We need a six-axis robot arm that comes with a gripper for wooden staves and a milling spindle on the same hand. The customers are machine builders who make cells for large oak vats. They bolt the arm into their own frames and sell the whole cell, so it has to arrive complete and run on 400 V three-phase and 6 bar air. Our control cabinet stands beside it and is a separate job. Plan on 1,000 a year.

It carries 210 kg at the flange, tool and stave included, with the centre of mass up to 200 mm ahead of the flange and 200 mm off its axis. Reach is 2.9 m from the upright axis to the wrist centre, and there are stations all the way round. The three big axes should do at least 100°/s and the wrist axes 150°/s. Staves are up to 2.3 m long, 205 mm wide, 50 mm thick and 17 kg. Milling needs 6 kW at the spindle. If the power fails, the arm mustn't sag and the stave mustn't drop. The halls reach 55 °C and are full of oak dust. The frames already have eight M20 threads, two on each side of an 816 mm square, 240 mm apart. Customers' other tools fit ISO 9409-1-125-6-M10, so the flange has to as well. Keep the whole thing under 1,700 kg so that a crane can set it down in one lift. After a motor change, a fitter must be able to find each axis's zero without measuring equipment.

We have what any robot maker has: milling, turning, grinding, gear cutting, sheet metal, welding, plastics and paint, with foundries, forges, heat treaters, moulders, cable and board shops and the usual catalogues behind us.

---

**210 kg at the end of three metres**

I start with gravity. The load's centre lies 215 + 200 mm ahead of the wrist centre and 200 mm to the side, so at worst 0.46 m from it. With a 1,350 mm link and a 1,200 mm forearm, the load hangs 3.01 m from the shoulder: 210 × 9.81 × 3.01 = 6.2 kN m. I allow 85 kg for the wrist, 170 kg for the forearm with its motors and 200 kg for the link. They add about 5.8 kN m, so A2 must hold 12 kN m.

A 27 N m servo motor through 267:1 at 85% gives 6.1 kN m, which is not even the payload. Doing without a balancer takes a motor of 53 N m. A counterweight 0.6 m behind the axis would weigh about 1.4 t. A coil spring with the force I need stores 17 kJ, or nearly 90 kg of wire at 700 MPa. I choose an oil cylinder with two gas accumulators, about 40 kg. Bore 63 and rod 36 leave 2,100 mm². At 200 bar that pulls 42 kN on a lever of 194 mm with the link fully forward: about 8.2 kN m. The motor keeps 3.8 kN m. The stroke from upright moves 0.52 L of oil, which two 0.95 L accumulators can take while the pressure climbs from 140 to 200 bar.

The link stands on one side of the arm. A fork would carry the shoulder from both sides, but the forearm could not fold back past it. The price is a tilting moment on the joints, so I buy cycloidal reducers whose own preloaded bearing pairs carry it. A1's pair sees about 14 kN m, which its maker must confirm.

Base, column and link are ductile iron, sand-cast. The link goes from 404 mm wide at the shoulder to about 250 at the waist and 324 at the elbow. A welded box would follow that poorly, and its reducer seats would still need milling. At the waist the static bending is about 7.4 kN m on 0.7 × 10⁶ mm³, or 11 MPa, so stiffness sets the section. The forearm is cast in A356, because iron with the same walls weighs 2.7 times as much and hangs on both A2 and A3.

**A full circle with the cables inside**

Stations all round mean more than one turn, so A1 gets ±185°. A fixed stop cannot allow that. A dog on the turning ring pushes a slider along a 35 mm rod, 64 mm either way, into polyurethane blocks.

The cables rise through A1, which needs a hollow reducer, so the motor stands beside the axis. Gears of 26 and 114 teeth and 59:1 give 259:1 and 5.9 kN m; the reducer is rated at 5.5. With the load right out I estimate 3,850 kg m², and the 14 kN m peak reaches 123°/s in about 0.6 s.

Six resolver cables would crowd the 112 mm bore. They end at a converter board in a box on the column, and one data cable goes down. The trunk lies in a loop on a floor sheet in the base, so that 1.56 m share the twist. The supply for the tool has its own conduit outside the arm. A spring in a box on the forearm draws its slack back over 230 mm, with about 65 to 290 N.

**Three drives through one nose**

A3 holds 3.4 kN m of payload, about 1 kN m of wrist and 0.3 kN m of forearm. The same motor through 252:1 gives 5.8 kN m, and its reducer is rated at 5.0. That margin is small, so the A4 and A5 motors sit at the forearm's tail. At the wrist, those two 10 kg motors would cost A3 another 0.3 kN m. They leave 38 mm between them, too little for a third, so the A6 motor goes inside the forearm, just behind the nose.

The long shafts are tubes of 34 × 31 mm. Over 874 mm a pinned tube whirls at about 7,300 rpm, and the tight hub on the motor raises that; I need 6,800. A solid 34 mm bar would whirl at 5,400. A spline with a funnel finds each pinion inside the closed arm.

A4 and A5 each need about 1 kN m and have reducers of 1.3. A4 is geared 220:1 and A5 237:1, and 9 N m at standstill gives 1.7 kN m or more. A6 needs 0.41 kN m, and its reducer bears 0.8 at 155:1. The swivel is a fork, with the A5 reducer in one cheek and a floating bearing on a trunnion in the other. Lip seals keep three separate oil rooms, one for each wrist axis.

The spur gears are 16MnCr5, hobbed, case-hardened and ground, because they run at 14 m/s and more. Neck and swivel are sand-cast iron. The wrist's covers are gravity die cast, with 2° of draft. The balancer's eyes are drop-forged, and its manifold is milled from solid. Brackets and the connector box behind the base are laser-cut sheet.

**One hand that grips and mills**

Two beams stand 340 mm apart on a 25 mm aluminium plate. Above each, an 80 mm air cylinder presses the stave against a fixed jaw with 3.0 kN at 6 bar. At a friction of 0.3 the four faces hold 3.6 kN, against 170 N of stave. Double-solenoid valves with check valves keep the grip without power until the trapped air leaks away. From then on a gas spring under each cylinder keeps the jaw shut with 500 N. With the stave's centre 72 mm off the middle, one jaw carries 121 N of it, and its two faces still hold 300 N. When the hand points up, stave and jaw push back with only 190 N. A ball joint at each end spares the spring side loads. Open jaws close by themselves once the air is let off, so the manual has the fitter close them first. A bought 7.5 kW spindle stands between the beams on a saddle. Hand, dress pack and stave come to about 125 kg.

**Building and servicing it**

The A1 reducer goes under the column, both onto the base, then the A2 drive, link and forearm. The wrist's neck and gear case are built up on the bench and held by twelve long M10. The long shafts slide in from the tail with their motors, and the swivel follows. The balancer is pinned on and filled, then come tool and cables. A1 to A5 each have a gauge cartridge over a notch, and A6 has two engraved lines.

**Against the brief**

- 210 kg: met on static torque at the wrist, not shown at A2 and A3. A3 takes 4.7 of its reducer's 5.0 kN m, on estimated masses. A2 is worst off when the arm reaches back overhead with the link some 20° forward, as the balancer then pulls with the load: about 6.4 kN m. At standstill 33 N m give 7.5, and the reducer bears 7.0, but gas charged at 20 °C pulls 12% harder at 55 °C, which adds about 0.5. The parts must be weighed and the charge set to suit, or larger reducers chosen. The reducers' tilting moments are to be confirmed.
- Reach 2.9 m: met as rounded, at 2,896 mm with A2 at its 85° limit.
- Speed: the gearing gives 112 to 123°/s and 172 to 219°/s, within the motors' top speeds. Lifting full load at full reach takes A2 3.8 kN m × 2.0 rad/s = 7.6 kW and A3 4.7 × 1.95 = 9.2 kW, above the motors' continuous 5.7. In the overhead pose A2 would even take 6.4 × 2.0 = 12.8 kW. A4 and A5 need about 3 kW against 2.6. All that is short-time work, but at top speed A1's motor already induces 371 of the 400 V. Torque at speed and heating at 55 °C have to be worked out, with larger motors if they fall short, then tested.
- Stations all round: 370° now; to be confirmed with the stronger A1 stops, which must leave a full turn.
- Stave size and grip: met by calculation. The jaws open to 165 mm. A drop test with the air off is to be done.
- Milling: not shown at 55 °C. The 7.5 kW are a catalogue rating, usually for 40 °C; the maker must confirm 6 kW in the heat, or a larger spindle is needed.
- Power failure: met by calculation. A2's 55 N m brake holds 14.7 kN m, so the arm stays up even with an empty balancer. In a long outage the gas springs alone hold 300 N at each jaw, against 121 N of stave. They lose force unseen, so the drop test with the air off is repeated every year.
- 55 °C and dust: to be tested. Joints have lip seals, and the resolver box and the forearm's hatch have gaskets. The 6 mm² motor cores carry 23 A in a bundle, which needs insulation for at least 90 °C, so the cable maker must confirm the type.
- Frame threads and ISO flange: met. The connector box leaves only about 48 mm above the two rear holes, too little to drop a bolt in, so those take studs and nuts.
- Mass: met. My groups add up to 1,380 kg, and the castings may bring it to about 1,500, against 1,700.
- One lift: threads for three M20 eyebolts, the middle one bearing an estimated 620 kg; to be tested.
- Finding zero: to be tested. Nothing has to be measured, but how closely a fitter can feel a pin drop into its notch needs a trial.
- Complete, on 400 V and 6 bar: hand, valves and cables are included, and the grip is reckoned at 6 bar. 400 V stays open until the torque at top speed is known.
- 1,000 a year: casting and forging suit it; the shops' capacity is to be worked out.

Some weak spots stay open. The loop in the base bends to about 59 mm where robot cable usually wants 125, so it needs a wider path or cables made for that, then a life test. With this hand fitted, A5 must stay within about 80°, or the tool meets the arm, and the tool conduit bends too tightly when wound far round the wrist. Controller limits for A4 to A6 that prevent both must be worked out. The stops are a last guard: A1 at full speed carries about 9 kJ, far more than its buffer absorbs, and buffers are replaced after a hit. This last one is the gravest, as an arm that breaks through winds up its 400 V cables until they tear: before release A1 needs absorbers, and a dog, rod and base to bear them, that are proven to stop the full load from full speed. They may cost some of the 370°, but a full turn must remain. So far this need is missed. Over 100 mm of travel at the dog's radius of 0.3 m, 9 kJ mean 90 kN, and the motor can push with 47 kN more; the absorbers' stroke and the sections of dog, rod and base have to be worked out for that, and then tried. The model doesn't have this change yet: it still has the polyurethane blocks with their present dog, rod and base. A2 carries about 6 kJ into a smaller block, so its stops and A3's need the same sum.

design.py (build123d, millimetres) builds the pieces and their assembly, and ends with product, the parts list, where each made piece names the folder of its shop programs. Its other words: bodies: what moves as one, the first standing still; joins: how the copies of a body hold; joints: a tree, each at 0 in the pose drawn; stops: copies that meet at the end of a range; loops: pins that close a linkage; couples: gears, screws, belts and cables; springs: their two ends; order: each copy with the way it comes from, and how far; show: about six seconds of the product at work; stands: false if it is held, hung or bolted down; mounted: what a wall, door or bench holds; yearly: how many are made in a year; spec: the ratings, loads, sizes and flows of such a product; drives: what moves each axis; tools: tool points with their payload; harnesses: wires and cables with their ends, holds and runs, cut to length; tolerances: datums, sizes and fits that matter, by piece. Part 1 of 6:

FILE: design.py
"""Six-axis robot, 210 kg and 2.9 m of reach, with a stave gripper and a milling spindle."""

import math
from bisect import bisect
from functools import cache
from itertools import accumulate
from typing import NamedTuple

from build123d import *


CUT, DRAFT, DIE_DRAFT, FORGE_DRAFT = Mode.SUBTRACT, 1.2, 2, 5  # in sand, in a gravity die, and in a forging die
PITCH = {3: 0.5, 4: 0.7, 5: 0.8, 6: 1, 8: 1.25, 10: 1.5, 12: 1.75, 16: 2, 20: 2.5, 24: 3}
CAP_HEAD = {3: (5.5, 2.5), 4: (7, 3), 5: (8.5, 4), 6: (10, 5), 8: (13, 6), 10: (16, 8), 12: (18, 10), 16: (24, 14)}  # ISO 4762: head, key


# ---------------------------------------------------------------- faces, sketches and features
# In each link's own frame x points forward, y to the left and z up. A face's plane looks out of the metal.


def top(z, x=0, y=0):
    return Plane((x, y, z), (1, 0, 0), (0, 0, 1))


def under(z, x=0, y=0):
    return Plane((x, y, z), (1, 0, 0), (0, 0, -1))


def right(y, x=0, z=0):
    return Plane((x, y, z), (1, 0, 0), (0, -1, 0))


def left(y, x=0, z=0):
    return Plane((x, y, z), (1, 0, 0), (0, 1, 0))


def front(x, y=0, z=0):
    return Plane((x, y, z), (0, 1, 0), (1, 0, 0))


def rear(x, y=0, z=0):
    return Plane((x, y, z), (0, 1, 0), (-1, 0, 0))


def spun(plane, angle):
    return Plane(plane.location * Rot(0, 0, angle))


def polar(radius, angle):
    return radius * math.cos(math.radians(angle)), radius * math.sin(math.radians(angle))


def ring(circle, count, start=0):
    return [polar(circle / 2, start + 360 * k / count) for k in range(count)]


def groups(circle, count, step, start=90):
    """Three groups of holes, as they lie between a cycloidal reducer's three cranks."""
    return [polar(circle / 2, start + 120 * g + step * (k - (count - 1) / 2)) for g in range(3) for k in range(count)]


def grid(xs, ys):
    return [(x, y) for x in xs for y in ys]


def oblong(x0, x1, y0, y1, radius=0):
    return [(x0, y0, radius), (x1, y0, radius), (x1, y1, radius), (x0, y1, radius)]


def bevelled(x0, x1, y0, y1):
    """A core's section: an oblong with two flats across each corner."""
    leg = (x1 - x0 + y1 - y0) / 9.5
    corner = [(0, leg), (leg / 4, leg / 4), (leg, 0)]
    return [(x + i * a, y + j * b) for x, y, i, j in ((x0, y0, 1, 1), (x1, y0, -1, 1), (x1, y1, -1, -1), (x0, y1, 1, -1)) for a, b in corner[::i * j]]


def square(size, radius=0):
    return oblong(-size / 2, size / 2, -size / 2, size / 2, radius)


def fourfold(corners):
    return [(x * c - y * s, x * s + y * c, *r) for c, s in ((1, 0), (0, 1), (-1, 0), (0, -1)) for x, y, *r in corners]


def mirrored(corners):
    """An outline from its upper half."""
    return corners + [(x, -y, *r) for x, y, *r in corners[::-1] if y]


def sector(inner, outer, start, end, radius=6):
    return [(*polar(r, a), radius) for r, a in ((inner, start), (outer, start), (outer, end), (inner, end))]


def outline(corners):
    """A closed wire through corners (x, y) or (x, y, radius)."""
    points, path = [Vector(c[0], c[1]) for c in corners], []
    for k, (corner, point) in enumerate(zip(corners, points)):
        radius = corner[2] if len(corner) > 2 else 0
        back, on = (points[k - 1] - point).normalized(), (points[(k + 1) % len(points)] - point).normalized()
        half = math.radians(back.get_angle(on)) / 2
        leg = radius / math.tan(half)
        path.append([point + back * leg, point + (back + on).normalized() * radius * (1 / math.sin(half) - 1), point + on * leg] if radius else [point])
    sides = []
    for here, following in zip(path, path[1:] + path[:1]):
        if len(here) == 3:
            sides.append(Edge.make_three_point_arc(*here))
        if (following[0] - here[-1]).length > 1e-6:
            sides.append(Edge.make_line(here[-1], following[0]))
    return Wire(sides)


def prism(plane, corners, start, end, mode=Mode.ADD):
    """Extrudes an outline between two heights over a plane."""
    extrude(plane.offset(start) * Face(outline(corners)), end - start, dir=plane.z_dir, mode=mode)


def drafted(plane, *levels, mode=Mode.ADD):
    """Lofts through (height, outline) levels over a plane."""
    loft([plane.offset(height) * Face(outline(corners)) for height, corners in levels], ruled=True, mode=mode)


def tapered(plane, corners, height, mode=Mode.ADD, draft=DRAFT):
    """Extrudes an outline with the draft of a pattern: it narrows above the plane, and widens below it."""
    wire = outline(corners)
    loft([plane * Face(wire), plane.offset(height) * Face(wire.offset_2d(-height * math.tan(math.radians(draft)), Kind.INTERSECTION))], ruled=True, mode=mode)


def forging(parting, corners, width, radius, draft=FORGE_DRAFT):
    """A solid with that outline at the parting, drafted to both sides, with rounded edges."""
    with BuildPart() as half:
        tapered(Plane.XY, corners, width / 2, draft=draft)
        fillet(half.faces().sort_by(Axis.Z)[-1].edges(), radius)
        mirror(about=Plane.XY)
    return parting * half.part


def turned(plane, profile, mode=Mode.ADD):
    """Revolves a profile of (radius, height) about a plane's normal."""
    revolve(plane * (Plane.XZ * Face(outline(profile))), Axis(plane.origin, plane.z_dir), mode=mode)


def disc(plane, d, start, end, mode=Mode.ADD):
    turned(plane, oblong(0, d / 2, start, end), mode)


def blend(radius):
    """Rounds the edges where the last feature met the piece."""
    fillet(edges(Select.NEW), radius)


SEAL_MOUTH = dict(lead=1.2, angle=30)  # of a bore that a lip seal or an O-ring enters


def bore(plane, *steps, lead=0.4, angle=45):
    """A stepped bore of (diameter, depth) with a lead-in at its mouth, at that angle to the axis."""
    mouth = steps[0][0] / 2
    profile, level = [(0, 0), (mouth + lead, 0)], -lead / math.tan(math.radians(angle))
    for d, depth in steps:
        profile += [(d / 2, level), (d / 2, -depth)]
        level = -depth
    turned(plane, profile + [(0, level)], CUT)


class Holes(NamedTuple):
    """Like holes in one face. tap: the thread's depth; sink: a counterbore's diameter and depth; clear: how far above the face the cut begins."""

    plane: Plane
    spots: list
    d: float
    depth: float
    tap: float = 0
    sink: tuple = ()
    clear: float = 0
    ream: bool = False
    fine: float = 0

    @property
    def pitch(self):
        return self.fine or PITCH[self.d]

    @property
    def core(self):
        return round(self.d - self.pitch + 0.01, 1) if self.tap else self.d

    @property
    def seat(self):
        return self.sink[1] if self.sink else 0

    def places(self):
        """Where the screws' heads bear."""
        return [self.plane.location * Pos(x, y, -self.seat) for x, y in self.spots]

    def threads(self):
        return [{"male": False, "d": self.d, "pitch": self.pitch, "from": at.position, "to": (at * Pos(0, 0, self.seat - self.tap)).position} for at in self.places()]


def tapped(plane, spots, d, tap, **more):
    """Blind threads, drilled three pitches deeper."""
    return Holes(plane, spots, d, tap + math.ceil(3 * (more.get("fine") or PITCH[d])), tap, **more)


def drill(*patterns):
    tools = []
    for holes in patterns:
        steps = ([holes.sink] if holes.sink else []) + ([(holes.d, holes.tap)] if holes.tap else []) + [(holes.core, holes.depth)]
        profile, level = [(0, holes.clear)], holes.clear
        for d, depth in steps:
            if -depth < level:
                profile += [(d / 2, level), (d / 2, -depth)]
                level = -depth
        tool = Solid.revolve(Plane.XZ * Face(outline(profile + [(0, level)])), 360, Axis.Z)
        tools += [holes.plane.location * Pos(*spot) * tool for spot in holes.spots]
    add(tools, mode=CUT)


def section(x, y0, y1, z0, z1, n, slope):
    """The outline across X at x: y0 to y1 wide at the parting, z0 to z1 high. n: 2 an ellipse, 6 nearly square. Both halves lean in by slope, the draft."""
    y, half, halves = (y0 + y1) / 2, (y1 - y0) / 2, []
    for high in (z1, z0):
        lean = min(slope * abs(high), 0.6 * half)
        turns = [k * math.pi / 400 for k in range(401)]
        rise = [abs(math.sin(t)) ** (2 / n) if 0 < k < 400 else 0 for k, t in enumerate(turns)]
        fine = [Vector(x, y + (half - lean * r) * math.copysign(abs(math.cos(t)) ** (2 / n), math.cos(t)), high * r) for t, r in zip(turns, rise)]
        run = [0, *accumulate((b - a).length for a, b in zip(fine, fine[1:]))]
        spots = [(bisect(run, s := run[-1] * k / 12) - 1, s) for k in range(1, 12)]
        points = [fine[0], *(fine[i] + (fine[i + 1] - fine[i]) * ((s - run[i]) / (run[i + 1] - run[i])) for i, s in spots), fine[-1]]
        ways = [Vector(0, -lean, way * high).normalized() * (run[-1] / 12) for way in (1, -1)]
        halves.append(Edge.make_spline(points, ways, parameters=list(range(13)), scale=False))
    return Wire(halves)


def barrel(row, radius, edge, about):
    """Rows that close a body beyond this row, round about "y" or "z", with its rim drawn in by edge."""
    x, y0, y1, z0, z1, n = row
    y, rows = (y0 + y1) / 2, []
    for angle in range(12, 85, 12):
        f, out = polar(1, angle)
        inset = edge * (1 - f) ** 2
        across = (y0 + inset, y1 - inset, z0 * f, z1 * f) if about == "y" else (y + (y0 - y) * f, y + (y1 - y) * f, z0 + inset, z1 - inset)
        rows.append((x + radius * out, *across, n))
    return rows if radius > 0 else rows[::-1]


def even(rows, count):
    """Rows at even steps, on curves that pass through the given ones and never overshoot them."""
    steps = [math.hypot(b[0] - a[0], max(abs(v - u) for u, v in zip(a[1:5], b[1:5]))) for a, b in zip(rows, rows[1:])]
    rates = [[(v - u) / h for u, v in zip(a, b)] for a, b, h in zip(rows, rows[1:], steps)]
    slopes = [rates[0], *([2 * p * q / (p + q) if p * q > 0 else 0 for p, q in zip(a, b)] for a, b in zip(rates, rates[1:])), rates[-1]]
    out = []
    for i in range(count):
        s, k = i * sum(steps) / (count - 1), 0
        while k < len(steps) - 1 and s > steps[k]:
            s, k = s - steps[k], k + 1
        t, h = s / steps[k], steps[k]
        out.append([(1 + 2 * t) * (1 - t) ** 2 * a + t * (1 - t) ** 2 * h * p + t * t * (3 - 2 * t) * b + t * t * (t - 1) * h * q
                    for a, b, p, q in zip(rows[k], rows[k + 1], slopes[k], slopes[k + 1])])
    return out


def body(rows, at, wall=0, count=30, draft=2):
    """A smooth solid along at's X through rows (x, y0, y1, z0, z1, n), parted at z = 0; with wall, the room inside it."""
    rows = even([(x, y0 + wall, y1 - wall, z0 + wall, z1 - wall, n) for x, y0, y1, z0, z1, n in rows], count)
    return Solid.make_loft([at * section(*row, math.tan(math.radians(draft))) for row in rows])


# ---------------------------------------------------------------- main sizes

SHOULDER_X, SHOULDER_Z = 350, 675  # A2 from A1 and from the mounting face
LINK = 1350  # A2 to A3
FOREARM, DROP = 1200, 41  # A3 to the wrist centre; A4 below A3
HAND = 215  # A5 to the flange's face
POSE = {"A1": -90, "A2": -30, "A3": 30, "A4": 0, "A5": 45, "A6": 0}  # from link upright, forearm level, arm opposite the connector box
LIMITS = {"A1": (-185, 185), "A2": (-50, 85), "A3": (-210, 65), "A4": (-350, 350), "A5": (-125, 125), "A6": (-350, 350)}
CENTRE = [(0, 0)]
X, Y, Z = (1, 0, 0), (0, 1, 0), (0, 0, 1)
SLIP, SNUG = 0.04, 0.012  # play of spigots; interference of bearing seats (k5)
TIGHT = {8: 0.03, 12: 0.04, 20: 0.04, 32: 0.025, 35: 0.05, 50: 0.05, 60: 0.05, 120: 0.08, 150: 0.09}  # interference of press fits, by diameter
GROOVE_DEPTH, GROOVE_WIDTH = 0.78, 1.35  # in cords: an O-ring is squeezed 22%, and fills 75% of its groove


class Motor(NamedTuple):
    size: float
    length: float
    pilot: float
    circle: float
    screw: int
    flange: float
    shaft: float
    shaft_length: float
    recess: float
    stack: float  # where the stator ends, as a share of the length


MAIN = Motor(size=190, length=240, pilot=180, circle=215, screw=12, flange=16, shaft=32, shaft_length=58, recess=2, stack=0.56)
MAIN_CAP = (108, 180)  # the round cap over its resolver: diameter, and where it begins
WRIST = Motor(size=126, length=230, pilot=110, circle=130, screw=8, flange=12, shaft=20, shaft_length=36, recess=14, stack=0.62)
MAIN_SPOTS, WRIST_SPOTS = ring(MAIN.circle, 4, 45), ring(WRIST.circle, 4, 45)
PILOT_LENGTH, PILOT_DEPTH = 4, 5  # on a motor, and in its seat


class Reducer(NamedTuple):
    """A cycloidal reducer along z from its output face. case: (diameter, from, to) of each step; o_ring: mean diameter in that face, and cord."""

    carrier: float
    case: list
    bearing: float
    bore: float
    case_holes: Holes
    carrier_holes: Holes
    ratio: float
    o_ring: tuple


TIE_SPOTS = ring(212, 12, 15)  # the screws that hold the wrist on the forearm
REDUCERS = {
    "A1": Reducer(380, [(420, 8, 37), (480, 37, 116), (416, 116, 126)], 14, 152, Holes(under(37), ring(444, 18, 10), 13.5, 79), tapped(under(0), groups(300, 6, 15), 16, 28), 59, (178, 3)),
    "A2": Reducer(300, [(350, 8, 92), (410, 92, 120), (336, 120, 129)], 13, 52, Holes(under(92), ring(380, 24), 13.5, 28), tapped(under(0), groups(220, 6, 16), 16, 28), 267, (178, 3)),
    "A3": Reducer(250, [(278, 10, 22), (335, 22, 52), (280, 52, 108)], 10, 52, Holes(under(22), ring(308, 24), 11, 30, sink=(18, 11)), tapped(under(0), groups(200, 6, 13), 12, 22), 252, (168, 3)),
    "A4": Reducer(168, [(192, 6, 42), (235, 42, 78), (194, 78, 82)], 8, 52, Holes(under(42), TIE_SPOTS, 11, 36), tapped(under(0), ring(150, 16, 11.25), 8, 16), 71, (112, 2)),
    "A5": Reducer(134, [(176, 8, 48), (222, 48, 64)], 12, 32, Holes(top(64), ring(200, 12, 15), 9, 16, sink=(15, 8.5)), Holes(top(64), ring(116, 12, 15), 9, 64, sink=(14, 16)), 51, (129, 2)),
    "A6": Reducer(140, [(164, 6, 12), (205, 12, 38), (166, 38, 50)], 8, 22, Holes(under(12), ring(184, 12, 15), 9, 26, sink=(15, 9)), tapped(under(0), ring(100, 12, 15), 8, 16), 155, (72, 2)),
}
A1_FACE, A2_FACE, A3_FACE, A4_FACE, A5_FACE, A6_FACE = 228, -150, -190, 968, 52, 198  # each output face along its axis
INPUT_BEARING = (16, 14, 12)  # in a carrier's bore: how much wider, where, how long
SHAFT_SEAL = (50, 72, 8)  # DIN 3760, on the A2 and A3 input pinions
TUBE_SEAL, CENTRE_SEAL, CROSS_SEAL = (35, 55, 8), (20, 30, 5), (26, 42, 7)  # they part the wrist's oil into three rooms, one to an axis
BUFFER_D, BUFFER_H = 40, 25
BLOCK_BUFFER, BLOCK_H = oblong(-25, 25, -30, 30, 4), 36  # 24 MPa under the peak torque of A2
BLOCK_HOLES = Holes(top(BLOCK_H), grid([0], [-16, 16]), 9, BLOCK_H, sink=(15, BLOCK_H - 6))
BIG_HOLDER_SPOTS, SMALL_HOLDER_SPOTS, SLIDING_HOLDER_SPOTS = (grid([-half, half], [0]) for half in (58, 48, 63))
BIG_HOLDER, SMALL_HOLDER, SLIDING_HOLDER = (69, 52), (48, 40), (94, 58)  # for the conduits: bore, height of its middle
TRUNK_HOLDER, LEAD_HOLDER, TUBE_HOLDER = (48, 52), (21, 40), (90, 50)


def holder_spots(size):
    return {SMALL_HOLDER: SMALL_HOLDER_SPOTS, LEAD_HOLDER: SMALL_HOLDER_SPOTS, SLIDING_HOLDER: SLIDING_HOLDER_SPOTS}.get(size, BIG_HOLDER_SPOTS)


def oil_port(plane, depth, spots=CENTRE):
    """For a taper plug DIN 906 M16 x 1.5."""
    return Holes(plane, spots, 16, depth, 13, fine=1.5)


A1_DRAIN = oil_port(Plane(Rot(0, 0, 140) * front(220, 0, 50).location), 30)  # in the reducer's case

# Each axis but A6 is mastered where the pin of a gauge cartridge on one link drops into a notch on the other. Both seats are milled
GAUGE_REACH, GAUGE_GAP, GAUGE_LUG_R, MASTER_LAND, NOTCH_LAND = 29, 2, 15, 28, 22
NOTCH_D, NOTCH_DEPTH, NOTCH_PIN, NOTCH_POST, LINK_POST = 16, 1.5, 3, 31, 50  # the last three: how high the notch stands over its seat


def gauge_seat(plane, thickness):
    return Holes(plane, CENTRE, 8, thickness, thickness if thickness < 16 else 12)


def gauge_lug(root, radius, half):
    """An ear along x round a cartridge at that radius."""
    return mirrored([(radius + GAUGE_LUG_R, GAUGE_LUG_R - 2, GAUGE_LUG_R - 2), (root, half)])


def notch_seat(plane, radius, angle):
    """The notch lies along the x of its plane, which points away from the axis."""
    return Holes(Plane(plane.location * Rot(0, 0, angle) * Pos(radius, 0, 0)), CENTRE, 8, 10, ream=True)


def cut_notch(plane, start, end, depth):
    """A V of 90 degrees along a face's x."""
    prism(Plane(plane.location * front(0).location), [(0, -depth), (depth + 1, 1), (-depth - 1, 1)], start, end, CUT)


def buffer_seat(side, radius, angle, way):
    """A thread in the flank of a stop lug, which lies at that angle on a side plane and looks round the axis one way."""
    at = side.location * Rot(0, 0, angle) * Pos(radius, 0, 0) * Rot(-90 * way, 0, 0)
    return tapped(Plane(at), CENTRE, 8, 16)


# ---------------------------------------------------------------- base

FOOT, FOOT_CORNER, FOOT_PAD, FOOT_WAIST, FOOT_T, FOOT_RELIEF = 830, 335, 215, 376, 30, 12
BASE_WALL, BASE_CEILING, BASE_NECK = 20, 190, 404
BASE_LEVELS = [(FOOT_T - 1, 350, 190), (190, 232, 98), (206, 208, 87)]  # height, half width, half length of a side between the legs
TOWER_X, TOWER_FRONT, TOWER_HALF, TOWER_TOP = -374, -245, 132, 231  # the tower of the A1 stop
STOP_X, STOP_Z, STOP_ROD, STOP_TRAVEL, SLIDER_L, STOP_BUFFER_L = -342, 262, 35, 64, 80, 50
EAR_X, EAR_HALF, EAR_TOP, EAR_GAP = -315, 192, 332, 2 * (STOP_TRAVEL + STOP_BUFFER_L) + SLIDER_L  # under the hood
CABLE_TUBE = 120
FOOT_SPOTS, PIN_SPOTS = fourfold([(378, 262), (262, 378)]), [(345, 345), (-345, -345)]
FOOT_HOLES = Holes(top(FOOT_T), FOOT_SPOTS, 26, FOOT_T, sink=(48, 1))
FOOT_PINS = Holes(top(FOOT_T), PIN_SPOTS, 20, FOOT_T, ream=True)
BASE_CARRIER_HOLES = Holes(under(BASE_CEILING), REDUCERS["A1"].carrier_holes.spots, 17.5, A1_FACE - BASE_CEILING, sink=(28, 2))
HOOD_SPOTS = grid([STOP_X], [-173, 173])
BASE_HOOD_TAPS = tapped(top(EAR_TOP), HOOD_SPOTS, 8, 18)
BASE_ROD_HOLES = [Holes(side(y, STOP_X, STOP_Z), CENTRE, STOP_ROD, EAR_HALF - EAR_GAP / 2 + 3, ream=True, clear=2) for side, y in ((left, EAR_HALF), (right, -EAR_HALF))]
TOWER_DRAFT = math.degrees(math.atan2(4, TOWER_TOP - FOOT_T + 1))
TOWER_AT = Pos(TOWER_X, 0, FOOT_T - 1) * Rot(0, TOWER_DRAFT, 0)  # the foot of its rear face
BULKHEAD_SPOTS, EARTH_SPOT = grid([-114, 114], [-45, -178]), (80, -173)
BASE_BULKHEAD_TAPS, BASE_EARTH_TAP = (tapped(Plane(TOWER_AT * rear(0).location), *holes) for holes in ((BULKHEAD_SPOTS, 6, 14), ([EARTH_SPOT], 8, 18)))
A1_GAUGE_R = 262
BASE_NOTCH = notch_seat(top(TOWER_TOP), A1_GAUGE_R, 180)  # A1 is mastered at 0
BASE_SEAT = [(REDUCERS["A1"].carrier, 5), (CABLE_TUBE, 35), (CABLE_TUBE - 8, 44)]


def octagon(half, side, inset=0, radius=45):
    return fourfold([(half - inset, side - inset * 0.4, radius), (side - inset * 0.4, half - inset, radius)])


def foot_outline(inset):
    half, corner, pad, waist = FOOT / 2 - inset, FOOT_CORNER - inset / 2, FOOT_PAD + inset, FOOT_WAIST - inset
    return fourfold([(waist, pad - 20, 15), (half, pad, 12), (half, corner, 20), (corner, half, 20), (pad, half, 12), (pad - 20, waist, 15)])


def tower_outline(grow, ahead):
    half, wing, shoulder = TOWER_HALF + 1.5 * grow, EAR_HALF + 2 + grow, EAR_X + 1 + grow
    return mirrored([(ahead, half, 12), (shoulder, half, 12), (shoulder, wing, 12), (TOWER_X + 4 - grow, wing, 12)])


@cache
def base_skin():
    with BuildPart() as skin:
        prism(Plane.XY, square(FOOT + 10), 0, FOOT_T)
        drafted(Plane.XY, *[(z, octagon(half, side)) for z, half, side in BASE_LEVELS])
        blend(20)
        turned(Plane.XY, [(0, 200), (BASE_NECK / 2 + 1, 200), (BASE_NECK / 2, A1_FACE + 5), (0, A1_FACE + 5)])
        blend(4)
        drafted(Plane.XY, (FOOT_T - 1, tower_outline(4, -190)), (TOWER_TOP, tower_outline(0, TOWER_FRONT)))
        blend(5)
        drafted(Plane.XY, (0, foot_outline(0)), (FOOT_T + 6, foot_outline(1.2)), (EAR_TOP, foot_outline(1.2)), mode=Mode.INTERSECT)
        for y0, y1 in ((EAR_GAP / 2, EAR_HALF), (-EAR_HALF, -EAR_GAP / 2)):
            drafted(Plane.XY, (TOWER_TOP, oblong(TOWER_X + 5, EAR_X, y0, y1, 10)), (EAR_TOP, oblong(TOWER_X + 7, EAR_X - 2, y0 + 2, y1 - 2, 10)))
    return skin.part


@cache
def base_room():
    (z0, half0, side0), (z1, half1, side1), _ = BASE_LEVELS
    with BuildPart() as room:
        drafted(Plane.XY, (-40, octagon(half0, side0, BASE_WALL + 6)), (z0, octagon(half0, side0, BASE_WALL + 6)), (BASE_CEILING, octagon(half1, side1, BASE_WALL + 6)))
        for angle in (45, 135, 225, 315):  # a window in each leg
            prism(Plane(Rot(0, 0, angle) * front(0).location), [(-84, 92, 24), (84, 92, 24), (74, 168, 24), (-74, 168, 24)], 190, 370)
        prism(front(0), oblong(-100, 100, 50, 170, 25), -410, -200)  # the cables' way in
        prism(Plane.XY, fourfold([(450, -FOOT_PAD + 25), (450, FOOT_PAD - 25), (FOOT_PAD - 25, FOOT_PAD - 25)]), -40, FOOT_RELIEF)
    return room.part


@cache
def base_shell():
    with BuildPart() as shell:
        add(base_skin())
        add(base_room(), mode=CUT)
        fillet(edges(Select.NEW).filter_by_position(Axis.Z, 45, BASE_CEILING), 6)
    return shell.part


def make_base():
    with BuildPart() as base:
        add(base_shell())
        bore(top(A1_FACE + 5), *BASE_SEAT)
        drill(FOOT_HOLES, FOOT_PINS, BASE_CARRIER_HOLES, BASE_HOOD_TAPS, BASE_EARTH_TAP, BASE_BULKHEAD_TAPS, BASE_NOTCH, *BASE_ROD_HOLES)
    return base.part


# ---------------------------------------------------------------- rotating column

COLUMN_FOOT, COLUMN_D, COLUMN_WALL, DECK = A1_FACE + 116, 480, 15, 412
DECK_BOSS = 432  # holds the upper bearing of the A1 sun and the cable tube's seal
CHEEK_FACE, CHEEK_R, CHEEK_BACK, BOWL_FLOOR = A2_FACE + 120, 222, 108, 8
PIVOT_X, PIVOT_Z, TAIL_R, TAIL_FACE, BALANCER_Y = -440, 620, 70, -190, -235
A1_MODULE, A1_TEETH = 2.5, (26, 114)
A1_MOTOR_ANGLE, A1_MOTOR_Z = 120, 470
A1_MOTOR_SEAT = spun(top(A1_MOTOR_Z, *polar(A1_MODULE * sum(A1_TEETH) / 2, A1_MOTOR_ANGLE)), A1_MOTOR_ANGLE)
A2_MOTOR_SEAT, CHEEK = left(BOWL_FLOOR, SHOULDER_X, SHOULDER_Z), right(CHEEK_FACE, SHOULDER_X, SHOULDER_Z)
TAIL = right(TAIL_FACE, PIVOT_X, PIVOT_Z)
TAIL_ROW, CHEEK_ROW = (PIVOT_X, PIVOT_Z - 84, PIVOT_Z + TAIL_R, -110, 178, 5), (SHOULDER_X, SHOULDER_Z - 240, SHOULDER_Z + CHEEK_R, -CHEEK_BACK, 24, 5)
HULL = [  # x, bottom, top, -left, right, fullness
    *barrel(TAIL_ROW, -TAIL_R - 4, 14, "z"), TAIL_ROW, (-340, 450, 680, -158, 160, 5), (-240, 388, 680, -200, 152, 5), (-100, 362, 700, -226, 145, 5),
    (20, 362, 742, -222, 118, 4.5), (130, 364, 826, -172, 46, 4.5), (240, 382, 880, -126, 25, 5), CHEEK_ROW, *barrel(CHEEK_ROW, CHEEK_R, 8, "z")]
A2_REAR_LUG, A2_LUG_H = 153, 82  # angle of the rear buffer's seat round A2, from the front; how far its lug stands off the cheek
STOP_RIB = [  # rows as the hull's; the link's buffer meets its front
    (-40, 384, 420, -20, 105, 3), (50, 368, 446, -20, 150, 3), (150, 358, 459, -20, 168, 3.2), (235, 368, 463, -20, 164, 3.6), (295, 388, 464, -20, 156, 4.2), (330, 403, 464, -20, 152, 5)]
STOP_FACE = 326
WELL_FRONT, WELL_FOOT = 58, 24  # where the A1 motor's well ends in the left wall, and the radius at its foot
WELL_RIB = [(-40, oblong(-102, -70, 680, 702, 8)), (92, oblong(-102, -36, 719, 776, 8))]  # on the well's right rim; it carries the balancer's thrust into the buffer's lug
RESOLVER_BOX_AT = left(222, 100, 590)
RESOLVER_BOX_SPOTS = grid([-25, 50], [-30, 30])
COLUMN_CASE_TAPS = tapped(under(COLUMN_FOOT), REDUCERS["A1"].case_holes.spots, 12, 24)
COLUMN_CHEEK_TAPS = tapped(CHEEK, REDUCERS["A2"].case_holes.spots, 12, 25)
A1_MOTOR_TAPS = tapped(A1_MOTOR_SEAT, MAIN_SPOTS, MAIN.screw, 22)
A2_MOTOR_TAPS = Holes(A2_MOTOR_SEAT, MAIN_SPOTS, MAIN.screw, 20, 17)  # they stay blind: the oil of A2 lies behind them
COLUMN_BOX_TAPS = tapped(RESOLVER_BOX_AT, RESOLVER_BOX_SPOTS, 6, 14)
COLUMN_BRACKET_TAPS = tapped(right(-250, -50, 372), grid([-25, 25], [0]), 10, 18)
COLUMN_TAIL_TAPS = tapped(Plane(Pos(-432, 0, 500) * Rot(0, 220, 0)), BIG_HOLDER_SPOTS, 8, 16)
COLUMN_DRAINS = Holes(under(DECK - 44), grid([-262], [-40, 40]), 8, 100, sink=(28, 39))  # drilled from spot faces below
CABLE_WINDOW = right(-100, -322, 530)  # where the arm's cables leave the column
COLUMN_MAST_TAPS = tapped(top(712, -110, -118), grid([-30, 30], [0]), 8, 16)
COLUMN_OIL = [oil_port(Plane(Rot(0, 0, -60) * front(240, 0, 372).location), 95), oil_port(A2_MOTOR_SEAT.offset(-3), 24, spots=grid([0], [-132, 132]))]
COLUMN_BUFFER = buffer_seat(right(-92, SHOULDER_X, SHOULDER_Z), 246, A2_REAR_LUG, -1)
A2_GAUGE_R, A2_NOTCH_ANGLE, A2_MASTERED = 242, 8, -30
COLUMN_EAR = spun(left(0, SHOULDER_X, SHOULDER_Z), A2_MASTERED - A2_NOTCH_ANGLE)
COLUMN_GAUGE = gauge_seat(Plane(COLUMN_EAR.location * Pos(A2_GAUGE_R, 0, 0)), 27)
COLUMN_SEAT = [(416, 11), (310, 48), (190, 70), (150, 82), (CABLE_TUBE + 4, DECK_BOSS - COLUMN_FOOT + 1)]  # pilot, gear room, bearing, tube seal, tube
CHEEK_SEAT = [(336, 10), (328, 12), (SHAFT_SEAL[1], 21), (54, 38)]
PIVOT_SHANK = 48
TAIL_SEAT, TAIL_PAD = (PIVOT_SHANK, 68), top(PIVOT_Z + TAIL_R + 6, PIVOT_X + 4, -70)
# Folded, the robot hangs on three eyebolts DIN 580 M20 round its centre of mass; the middle one bears about 620 kg
LIFTING_TAPS = [Holes(plane, CENTRE, 20, 38, 33, (42, 3), 2) for plane in (top(TAIL_PAD.origin.Z, TAIL_PAD.origin.X, -8), top(748, 0, -112), top(SHOULDER_Z + CHEEK_R, SHOULDER_X, 40))]
TAIL_TAP = tapped(TAIL.offset(-TAIL_SEAT[1]), CENTRE, 12, 22)
PINION_ROOM = (80, A1_MOTOR_Z - COLUMN_FOOT - COLUMN_SEAT[0][1])  # ends above the pilot, in which the reducer's O-ring seals
A1_MOTOR_RING, A1_MOTOR_CORD = 96, 4  # outside and cord of the O-ring under the A1 motor's pilot, which shuts the gear room
A1_MOTOR_BORE = [(MAIN.pilot, PILOT_DEPTH), (A1_MOTOR_RING, PILOT_LENGTH + GROOVE_DEPTH * A1_MOTOR_CORD)]


@cache
def column_skin():
    r, nose, tail, lean = COLUMN_D / 2, SHOULDER_X + CHEEK_R - 4, PIVOT_X - TAIL_R - 1, 300 * math.tan(math.radians(DRAFT))
    with BuildPart() as rib:
        add(body(STOP_RIB, Plane.XZ, count=14))
        split(bisect_by=Plane((STOP_FACE + 2, 0, 0), z_dir=(-1, math.tan(math.radians(DRAFT)), 0)))
        fillet(rib.faces().sort_by(Axis.X)[-1].edges(), 4)
    with BuildPart() as skin:
        add(body(HULL, Plane.XZ, count=44))
        prism(Plane.XY, mirrored([(nose, 0), (nose - lean, 300), (tail + lean, 300), (tail, 0)]), 300, 1000, Mode.INTERSECT)
        turned(Plane.XY, [(0, COLUMN_FOOT), (r, COLUMN_FOOT), (r, 400, 20), (120, 445), (0, 445)])
        blend(8)
        turned(CHEEK, [(0, 0), (210, 0), (212, CHEEK_FACE), (0, CHEEK_FACE)])
        turned(CHEEK, [(0, 0), (210, 0), (230, 60), (0, 60)], CUT)
        add(rib.part)
        turned(TAIL, [(0, 0), (62, 0), (66, -90), (0, -90)])
        prism(A1_MOTOR_SEAT, square(MAIN.size + 6, 24), -80, 0)
        prism(CHEEK, sector(214, 288, A2_REAR_LUG, A2_REAR_LUG + 18, 14), -70, A2_LUG_H)
        drafted(Plane.YZ, *WELL_RIB)
        tapered(spun(right(0, SHOULDER_X, SHOULDER_Z), A2_NOTCH_ANGLE - A2_MASTERED), gauge_lug(200, A2_GAUGE_R, 32), COLUMN_GAUGE.depth)
        for spot in RESOLVER_BOX_SPOTS:
            turned(Plane(RESOLVER_BOX_AT.location * Pos(*spot)), [(0, 0), (10, 0), (15, -95), (0, -95)])
        turned(A2_MOTOR_SEAT, [(0, -3), (162, -3), (173, 8), (186, 190), (0, 190)], CUT)  # the bowl of the A2 motor
        chamfer(edges(Select.NEW), 8)  # a bevel for the round rim
        disc(A2_MOTOR_SEAT, 236, -5, 0)
        tapered(COLUMN_BRACKET_TAPS.plane, oblong(-42, 42, -20, 20, 8), -45)
        prism(COLUMN_TAIL_TAPS.plane, oblong(-72, 72, -20, 20, 8), -38, 0)
        prism(COLUMN_MAST_TAPS.plane, oblong(-44, 44, -16, 16, 8), -60, 0)
        prism(TAIL_PAD, oblong(-26, 26, -90, 90, 8), -24, 0)
        turned(LIFTING_TAPS[1].plane, [(0, 0), (25, 0), (25, -68, 20), (0, -68)])
    return skin.part


def motor_well():
    with BuildPart() as well:
        prism(Plane.XY, [(-330, -98, 40), (58, -84, 20), (105, -10, 40), (105, 130, 30), (WELL_FRONT, 160, 20), (WELL_FRONT, 330), (-232, 330), (-232, 150, 30), (-330, 105, 40)], A1_MOTOR_Z, 860)
        prism(right(0, WELL_FRONT, A1_MOTOR_Z), [(-30, 0), (0, 0, WELL_FOOT), (0, 30), (10, 30), (10, -10), (-30, -10)], -330, -175, CUT)
    return well.part


@cache
def column_room():
    with BuildPart() as room:
        rows, wall = even([(PIVOT_X - 45, 553, 677, -58, 124, 5), *[row for row in HULL if PIVOT_X <= row[0] <= 130]], 9), COLUMN_WALL + 3
        drafted(Plane.YZ, *[(x, bevelled(wall - z1, -wall - z0, y0 + wall + (14 if x < PIVOT_X + TAIL_R else 3), y1 - wall - 5)) for x, y0, y1, z0, z1, _ in rows])
        add(motor_well())
        prism(right(0), [(100, DECK + 2), (240, DECK + 2, 20), (292, 470, 14), (185, 535, 150), (138, 680, 150), (172, 785, 20), (198, 815, 6), (130, 790), (100, 770)], -96, -4)
        prism(right(0), oblong(138, 250, DECK + 3, 445, 14), -10, 112)  # cores the stop rib
        turned(Plane.XY, [(0, 300), (700, 300), (700, DECK), (125, DECK), (105, DECK_BOSS), (0, DECK_BOSS)], CUT)
        prism(A1_MOTOR_SEAT, square(MAIN.size + 6, 24), -80, 0, CUT)
        disc(TAIL, 96, -TAIL_SEAT[1] - 23, 0, CUT)
        disc(CABLE_WINDOW, 84, -30, 80)
        prism(COLUMN_TAIL_TAPS.plane, oblong(-72, 72, -20, 20, 8), -38, 0, CUT)
        prism(COLUMN_MAST_TAPS.plane, oblong(-44, 44, -30, 16, 8), -60, 0, CUT)
        for taps in LIFTING_TAPS[:2]:
            disc(taps.plane, 42, -48, 0, CUT)
    return room.part


def make_column():
    with BuildPart() as column:
        add(column_skin())
        add(column_room(), mode=CUT)
        bore(under(COLUMN_FOOT), *COLUMN_SEAT, **SEAL_MOUTH)
        bore(A1_MOTOR_SEAT, *A1_MOTOR_BORE, PINION_ROOM)
        bore(CHEEK, *CHEEK_SEAT, **SEAL_MOUTH)
        bore(A2_MOTOR_SEAT, (MAIN.pilot, PILOT_DEPTH))
        bore(TAIL, TAIL_SEAT)
        drill(COLUMN_CASE_TAPS, COLUMN_CHEEK_TAPS, COLUMN_BOX_TAPS, COLUMN_BRACKET_TAPS, COLUMN_TAIL_TAPS, COLUMN_MAST_TAPS, COLUMN_GAUGE, COLUMN_DRAINS)
        drill(TAIL_TAP, COLUMN_BUFFER, A1_MOTOR_TAPS, A2_MOTOR_TAPS, *COLUMN_OIL, *LIFTING_TAPS)
    return column.part


# ---------------------------------------------------------------- link arm

LINK_PLANE, LINK_WALL = Plane((0, 0, 0), (0, 0, 1), (1, 0, 0)), 15
HUB_R, HUB_RIM, HUB_FLOOR, HEAD_R, HEAD_FLOOR = 192, -78, -186, 162, -222
CRANK_X, CRANK_Z, CRANK_R, CRANK_PIN = -205, 25, 62, 40  # the balancer's pin
HEAD_ROW = (LINK, 187, 218, 282, 148, HEAD_R, 140)
LINK_ROWS = [  # along; how far out its inner face, its widest line and its outer face lie; its half width at each of these three
    (-152, 146, 156, 186, 96, 112, 98), (-118, 138, 166, 216, 146, 172, 152), (-50, 120, 196, 282, 166, 198, 176), (40, 106, 212, 334, 170, 202, 178),
    (140, 112, 224, 362, 158, 190, 167), (230, 136, 234, 380, 144, 175, 154), (340, 164, 244, 394, 126, 157, 136), (500, 185, 255, 404, 110, 139, 116),
    (720, 195, 258, 404, 100, 126, 101), (950, 191, 248, 382, 100, 124, 104), (1100, 188, 236, 350, 112, 133, 114), (1220, 187, 226, 318, 130, 149, 129), HEAD_ROW]
LINK_CROWN, LINK_EDGE, FLANK_BULGE = math.tan(math.radians(2)), 5, 0.02  # draft of both faces, the bevel along the outer one, and a flank's rise over its width
HUB_SCOOP = [(-440, 108), (-232, 20, 70), (-205, -62, 150), (-158, -140), (-158, -220), (-440, -220)]  # from the front: it leaves each flank as a point on the hub
CRANK_FACE = right(-338, CRANK_X, CRANK_Z)
CRANK_LEVELS = [(150, CRANK_R, -135, 280), (240, CRANK_R, -132, 440), (322, CRANK_R, -122, 400), (338, CRANK_R - 13, -120, 330)]  # how far out, radius, and where the lug runs out
HOLDER_STATIONS, HOLDER_FACE = (205, 1080), -400
LINK_HUB_HOLES = Holes(right(HUB_FLOOR), REDUCERS["A2"].carrier_holes.spots, 17.5, A2_FACE - HUB_FLOOR, sink=(27, 1))
LINK_HEAD_HOLES = Holes(right(HEAD_FLOOR, 0, LINK), REDUCERS["A3"].carrier_holes.spots, 13.5, A3_FACE - HEAD_FLOOR, sink=(20, 1))
LINK_BOSS_TAPS = tapped(right(-416), grid([-74, 74], [455, 610]), 10, 13)
LINK_HOLDER_TAPS = [tapped(right(HOLDER_FACE, 0, z), spots, 8, 16) for z, spots in zip(HOLDER_STATIONS, (BIG_HOLDER_SPOTS, SLIDING_HOLDER_SPOTS))]
LINK_INNER_TAPS = tapped(Plane(right(-226, 0, 34).location * Rot(-28, 0, 0)), SMALL_HOLDER_SPOTS, 8, 16)
A3_GAUGE_R, A3_LUG_FACE = 181, -175
A3_STOP, A3_STOP_Y = (236, 245, 279), (132, 200)  # reach and angles of the lug that meets the buffers of A3
HEAD_EAR = spun(right(A3_LUG_FACE - NOTCH_PIN - GAUGE_GAP - GAUGE_REACH, 0, LINK), 90)
LINK_GAUGE, LINK_NOTCH = gauge_seat(Plane(HEAD_EAR.location * Pos(A3_GAUGE_R, 0, 0)), 15), notch_seat(left(-GAUGE_REACH - GAUGE_GAP - LINK_POST), A2_GAUGE_R, -A2_NOTCH_ANGLE)
STOP_LUG, STOP_LUG_TILT = [(150, 14), (271, 14, 4), (264, 66, 80), (190, 132), (150, 132)], 3  # its buffer meets the column's rib with A2 at 87
LINK_BUFFER_TAPS = tapped(Plane(Rot(0, STOP_LUG_TILT, 0) * under(STOP_LUG[0][1], 241, -112).location), BLOCK_HOLES.spots, 8, 17)
EYE_GAP, EYE_LAND, EYE_AT = 54, 54, right(BALANCER_Y, CRANK_X, CRANK_Z)  # two milled bosses of that diameter guide the balancer's eye
LINK_OIL = [oil_port(holes.plane, holes.depth - 3, spots=grid([-50, 50], [-20])) for holes in (LINK_HUB_HOLES, LINK_HEAD_HOLES)]
OIL_ROOM = 150
CRANK_SEAT, CRANK_HOLE = (64, 14), Holes(CRANK_FACE, CENTRE, CRANK_PIN, 168, ream=True)
CRANK_TAP = tapped(CRANK_FACE.offset(-14), [(0, 25.5)], 6, 14)


def link_half(row, side):
    """The edges of the front (1) or rear (-1) half of a section: outer face, bevel, flank, inner slope, inner face."""
    along, inner, widest, outer, inner_half, half, outer_half = row
    corners = [(outer, 0), (outer - LINK_CROWN * outer_half, outer_half - LINK_EDGE), (outer - LINK_CROWN * outer_half - LINK_EDGE, outer_half), (widest, half),
               (inner + LINK_CROWN * inner_half, inner_half), (inner, 0)]
    points = [Vector(side * x, -y, along) for y, x in corners]
    edges = [Edge.make_line(a, b) for a, b in zip(points, points[1:])]
    edges[2] = Edge.make_three_point_arc(points[2], edges[2] @ 0.5 + Vector(side * FLANK_BULGE * edges[2].length, 0, 0), points[3])
    return edges


def link_body(rows, count, wall=0):
    """With wall, the room inside it."""
    rows = even([(along, inner + wall, widest + wall / 5, outer - wall, a - wall / 2, b - 1.1 * wall, c - 0.9 * wall) for along, inner, widest, outer, a, b, c in rows], count)
    return Solid.make_loft([Wire(link_half(row, 1) + link_half(row, -1)) for row in rows])


def crank_outline(r, x, z):
    """The crank's lug, round about its pin, which runs out on the rear flank at (x, z)."""
    slope = math.atan2(z - CRANK_Z, x - CRANK_X) - math.asin(r / math.hypot(x - CRANK_X, z - CRANK_Z))
    return [(CRANK_X - r / math.tan(slope / 2), CRANK_Z - r, r), (CRANK_X + r, CRANK_Z - r, r - 12), (x + 18, z, 4), (x, z, 4)]


@cache
def link_skin():
    with BuildPart() as skin:
        add(link_body(LINK_ROWS, 48))
        head = link_half(HEAD_ROW, 1)
        revolve(Face(Wire([*head, Edge.make_line(head[-1] @ 1, head[0] @ 0)])), Axis((0, 0, LINK), (0, -1, 0)), 180)
        drafted(front(0), *[(x, [(y + LINK_CROWN * abs(x), *rest) for y, *rest in HUB_SCOOP]) for x in (-230, 0, 230)], mode=CUT)
        turned(right(0), [(0, -HUB_RIM), (HUB_R, -HUB_RIM, 4), (HUB_R - 4, 170, 20), (HUB_R - 30, 202, 20), (0, 202)])
        turned(right(0, 0, LINK), [(0, 184), (142, 184), (146, 215), (0, 215)])
        drafted(right(0), *[(y, crank_outline(*sizes)) for y, *sizes in CRANK_LEVELS])
        prism(right(0), sector(180, 270, 78, 95), 82, 175)  # meets the rear buffer of A2
        blend(8)
        prism(spun(right(0), -STOP_LUG_TILT), STOP_LUG, 80, 148)
        disc(LINK_NOTCH.plane, NOTCH_LAND, 0, 5, CUT)
        prism(right(0, 0, LINK), sector(180, *A3_STOP), *A3_STOP_Y)
        blend(10)
        prism(HEAD_EAR, gauge_lug(HEAD_R - 22, A3_GAUGE_R, 38), -LINK_GAUGE.depth, 0)
        for x, z in LINK_BOSS_TAPS.spots:
            disc(right(-416, x, z), 30, -35, 0)
            blend(6)
        for taps in LINK_HOLDER_TAPS:
            drafted(taps.plane, (-66, oblong(-88, 88, -34, 34, 22)), (0, oblong(-75, 75, -17, 17, 12)))
            blend(10)
    return skin.part


@cache
def link_room():
    with BuildPart() as room:
        add(link_body([(96, 140, 222, 348, 140, 168, 150), *LINK_ROWS[5:-1], (1262, 187, 224, 306, 118, 134, 118)], 24, LINK_WALL))
        prism(right(0), [(-134, -134, 132), (134, -134, 132), (134, 126, 100), (-134, 126, 110)], -HUB_FLOOR, 440)  # both mouths, without the rounding of their rims
        prism(right(0, 0, LINK), [(-123, 123, 122), (-123, -62, 120), (-52, -152, 60), (52, -152, 60), (123, -62, 120), (123, 123, 122)], -HEAD_FLOOR, 440)
        drafted(LINK_HOLDER_TAPS[1].plane, (-70, oblong(-70, 70, -18, 18, 12)), (-28, oblong(-62, 62, -10, 10, 8)))  # cores the upper holder's pad
        for x, z in LINK_BOSS_TAPS.spots:  # cores each boss
            turned(right(LINK_BOSS_TAPS.plane.origin.Y, x, z), [(0, -24), (10, -24, 4), (18, -34), (0, -34)])
        disc(right(0), 2 * HUB_R + 10, 0, -HUB_FLOOR, CUT)
        disc(right(0, 0, LINK), 2 * HEAD_R, 0, -HEAD_FLOOR, CUT)
        prism(LINK_INNER_TAPS.plane, oblong(-60, 60, -15, 15, 10), -60, 0, CUT)
    return room.part


@cache
def link_pockets():
    """The gap for the balancer's eye, the skirt over the A2 reducer, and the oil rooms."""
    with BuildPart() as pockets:
        prism(right(BALANCER_Y), [(-310, -150), (-146, -150), (-146, 45, 30), (-200, 190), (-310, 190)], -EYE_GAP / 2 - 3, EYE_GAP / 2 + 3)
        for side in (-1, 1):
            disc(EYE_AT, EYE_LAND, side * EYE_GAP / 2, side * EYE_GAP, CUT)
        disc(right(0), 358, 60, -A2_FACE - 5)
        disc(right(A2_FACE), OIL_ROOM, -20, 4)
        disc(right(A3_FACE, 0, LINK), OIL_ROOM, -20, 4)
    return pockets.part


def make_link_arm():
    floor = -CRANK_HOLE.depth - 1
    with BuildPart() as link:
        add(link_skin())
        add(link_room(), mode=CUT)
        add(link_pockets(), mode=CUT)
        bore(left(A2_FACE + 5), (REDUCERS["A2"].carrier, 5))
        bore(left(A3_FACE + 6, 0, LINK), (REDUCERS["A3"].carrier, 6))
        bore(CRANK_FACE, CRANK_SEAT)
        turned(CRANK_FACE, [(0, 0), (CRANK_PIN / 2, 0), (CRANK_PIN / 2, floor), (CRANK_PIN / 2 - 0.15, floor), (0, floor - 11.9)], CUT)
        drill(LINK_HUB_HOLES, LINK_HEAD_HOLES, LINK_BOSS_TAPS, CRANK_TAP, LINK_INNER_TAPS, LINK_GAUGE, LINK_NOTCH, LINK_BUFFER_TAPS, *LINK_HOLDER_TAPS, *LINK_OIL)
    return link.part

# ---------------------------------------------------------------- forearm

ARM_REAR, ARM_SEAM, ARM_WALL, ARM_REAR_WALL, NOSE_D = -195, 770, 12, 26, 235
ELBOW, A3_MOTOR_SEAT = right(A3_FACE + 52), left(98)
WRIST_MODULE, WRIST_TEETH = 2, (20, 62)
SHAFT_OFFSET = WRIST_MODULE * sum(WRIST_TEETH) / 2  # the long shafts above and below A4
REAR_MOTOR_SEATS = [rear(ARM_REAR, 0, -DROP + way * SHAFT_OFFSET) for way in (1, -1)]
ARM_ROWS = [  # x, bottom, top, -left, right, fullness
    (ARM_REAR, -205, 148, -86, 86, 7), (-100, -206, 158, -90, 90, 6), (0, -202, 165, -92, 92, 5.5), (140, -186, 142, -96, 96, 4.5), (240, -176, 116, -100, 100, 3.6),
    (370, -165, 94, -107, 107, 2.8), (500, -157, 80, -113, 113, 2.3), (630, -157, 76, -116, 116, 2.05), (ARM_SEAM, -159, 77, -118, 118, 2.05)]
ARM_PADS, ARM_TOP, SPIGOT_D = (-168, 205), 173, 192
HATCH = left(120, 430, -DROP)  # reaches the plugs of the A6 motor
HATCH_SPOTS, HATCH_WINDOW, HATCH_REBATE = grid([-88, 88], [-36, 36]), oblong(-76, 76, -40, 40, 20), oblong(-82, 82, -46, 46, 26)
REBATE_DEPTH, GASKET_T = 1.5, 2
STAY_X, STAY_FOOT = 482, 92  # the pad for the retractor's front stay
ARM_STAY_TAPS = tapped(top(STAY_FOOT, STAY_X), grid([0], [-6, 38]), 8, 14)
A3_LUG = (-7, 25)  # its flanks round A3, from the front
ARM_CASE_TAPS = tapped(ELBOW, REDUCERS["A3"].case_holes.spots, 10, 24)
ARM_MOTOR_TAPS = tapped(A3_MOTOR_SEAT, MAIN_SPOTS, MAIN.screw, 22)
ARM_REAR_TAPS = [Holes(seat, WRIST_SPOTS, WRIST.screw, ARM_REAR_WALL, 16) for seat in REAR_MOTOR_SEATS]
ARM_TIE_TAPS = tapped(front(ARM_SEAM, 0, -DROP), TIE_SPOTS, 10, 27)
ARM_TOP_TAPS = tapped(top(ARM_TOP), grid(ARM_PADS, [-40, 40]), 10, 20)
ARM_HATCH_TAPS = tapped(HATCH, HATCH_SPOTS, 6, 14)
ARM_BUFFERS = [buffer_seat(right(-152), 208, angle, way) for angle, way in zip(A3_LUG, (-1, 1))]
ARM_NOTCH = notch_seat(right(A3_LUG_FACE), A3_GAUGE_R, sum(A3_LUG) / 2)  # A3 is mastered at -81
ELBOW_SEAT = [(280, 58), (SHAFT_SEAL[1], 66), (54, 74)]
A3_MOTOR_BORE, NOSE_SEAT = [(MAIN.pilot, PILOT_DEPTH), (70, 35)], (SPIGOT_D, 39)
REAR_SEAT = [(WRIST.pilot, PILOT_DEPTH), (44, ARM_REAR_WALL + 1)]


@cache
def forearm_skin():
    with BuildPart() as skin:
        add(body(ARM_ROWS, Plane.XZ))
        turned(ELBOW, [(0, 0), (168, 0), (171, -85, 14), (0, -85)])
        blend(10)
        drafted(A3_MOTOR_SEAT, (-30, square(MAIN.size + 14, 26)), (0, square(MAIN.size + 6, 24)))
        blend(5)
        drafted(HATCH, (-45, oblong(-106, 106, -58, 58, 22)), (0, oblong(-100, 100, -52, 52, 18)))
        blend(5)
        prism(right(0), sector(179, 240, *A3_LUG), 60, -A3_LUG_FACE)
        blend(4)
        for x in ARM_PADS:
            drafted(top(ARM_TOP, x), (-75, oblong(-25, 25, -62, 62, 20)), (0, oblong(-21, 21, -58, 58, 18)))
            blend(5)
        drafted(ARM_STAY_TAPS.plane, (-35, oblong(-20, 20, -54, 54, 16)), (0, oblong(-18, 18, -52, 52, 14)))
        blend(5)
    return skin.part


@cache
def forearm_room():
    with BuildPart() as room:
        add(body([(ARM_REAR + ARM_REAR_WALL, *ARM_ROWS[0][1:]), *ARM_ROWS[1:-1], (ARM_SEAM - 38, *ARM_ROWS[-1][1:])], Plane.XZ, ARM_WALL, count=20))
        disc(ELBOW, 330, -73, 0, CUT)
        prism(A3_MOTOR_SEAT, square(MAIN.size + 6, 24), -34, 0, CUT)
        prism(top(ARM_TOP, ARM_PADS[1]), oblong(-12, 12, -47, 47, 11), -90, -30)
        prism(HATCH, HATCH_WINDOW, -50, 30)
        disc(front(ARM_SEAM, 0, -DROP), SPIGOT_D - 6, -45, 60)
    return room.part


def make_forearm():
    with BuildPart() as arm:
        add(forearm_skin())
        add(forearm_room(), mode=CUT)
        prism(HATCH, HATCH_REBATE, -REBATE_DEPTH, 0, CUT)
        bore(ELBOW, *ELBOW_SEAT, **SEAL_MOUTH)
        bore(A3_MOTOR_SEAT, *A3_MOTOR_BORE)
        bore(ARM_TIE_TAPS.plane, NOSE_SEAT)
        for seat in REAR_MOTOR_SEATS:
            bore(seat, *REAR_SEAT)
        drill(ARM_CASE_TAPS, ARM_MOTOR_TAPS, ARM_TIE_TAPS, ARM_TOP_TAPS, ARM_STAY_TAPS, ARM_HATCH_TAPS, ARM_NOTCH, *ARM_REAR_TAPS, *ARM_BUFFERS)
    return arm.part


# ---------------------------------------------------------------- wrist castings, about the wrist centre

NECK_REAR, NECK_FLANGE, NECK_D, KNUCKLE_R, KNUCKLE_RIGHT, KNUCKLE_LEFT = A4_FACE - FOREARM - 3, -214, 184, 72, -48, A5_FACE + 3
NECK_HOLES = Holes(front(NECK_FLANGE), REDUCERS["A4"].carrier_holes.spots, 9, NECK_FLANGE - NECK_REAR)
NECK_TAPS = tapped(left(A5_FACE), REDUCERS["A5"].carrier_holes.spots, 8, 14)
# The first cross shaft of A6 runs in the trunnion of A5, the second in a cartridge. Stations are from the wrist centre
CARTRIDGE_D, CARTRIDGE_SPIGOT, CARTRIDGE_FOOT, CARTRIDGE_SHOULDER, CARTRIDGE_END = 60, 56, 34, 50, 78
TRUNNION_D, TRUNNION_FLANGE, TRUNNION_SEAT, TRUNNION_T = 55, 84, 44, 5
NECK_TRUNNION_TAPS = Holes(right(-TRUNNION_SEAT), ring(72, 8, 22.5), 6, TRUNNION_SEAT - CARTRIDGE_FOOT, TRUNNION_SEAT - CARTRIDGE_FOOT)
BEARINGS = {"3004": (20, 27, 42, 16), "3307": (35, 52, 80, 34.9), "6002": (15, 20.4, 32, 9), "6003": (17, 22.8, 35, 10), "6004": (20, 27, 42, 12), "6202": (15, 21.4, 35, 11), "6207": (35, 47, 72, 17),
            "16011": (55, 67, 90, 11), "61830": (150, 163, 190, 20), "61910": (50, 57, 72, 12), "NNF5008-2LS": (40, 51, 68, 38), "NNF5010-2LS": (50, 60, 80, 40)}  # bore, inner ring, outside, width
WAVE_ROOM = {"6004": 2, "6207": 3}  # behind a floating bearing's outer ring
# The A4 reducer's carrier clamps the tube shaft's fixed bearing against the first step.
NECK_SEAT = [(REDUCERS["A4"].carrier, 3), (BEARINGS["3307"][2], 3 + BEARINGS["3307"][3]), (BEARINGS["6207"][2], 98 + WAVE_ROOM["6207"])]
KNUCKLE_SEAT, SPIGOT_SEAT = [(REDUCERS["A5"].carrier, 3), (98, KNUCKLE_LEFT + CARTRIDGE_FOOT)], (CARTRIDGE_SPIGOT, NECK_TRUNNION_TAPS.depth + 0.5)
NECK_CORE, KNUCKLE_LAND = 66, TRUNNION_FLANGE + 2
NECK_FLAT, PAD_X, STOP_PAD = 44, -162, (40, 44, 6)  # the flats give the swivel room to run 2 degrees over before it meets a pad
NECK_FLATS = [oblong(-196, -85, way * NECK_FLAT, way * 72, 11) for way in (1, -1)]
NECK_OIL = [oil_port(flat, 13) for flat in (top(NECK_FLAT, -117), under(-NECK_FLAT, -117))]  # filler and drain of A5
A4_GAUGE_R, A5_GAUGE_R = 106, 132  # both axes are mastered at 0
A4_NOTCH, NECK_NOTCH = notch_seat(REDUCERS["A4"].case_holes.plane, A4_GAUGE_R, 0), notch_seat(left(KNUCKLE_LEFT - 2), A5_GAUGE_R, 180)
NECK_GAUGE = gauge_seat(front(A4_FACE - FOREARM - A4_NOTCH.plane.origin.Z + NOTCH_POST + GAUGE_GAP + GAUGE_REACH, A4_GAUGE_R), 14)
SWIVEL_GAUGE = gauge_seat(NECK_NOTCH.plane.offset(NOTCH_PIN + GAUGE_GAP + GAUGE_REACH), 27)
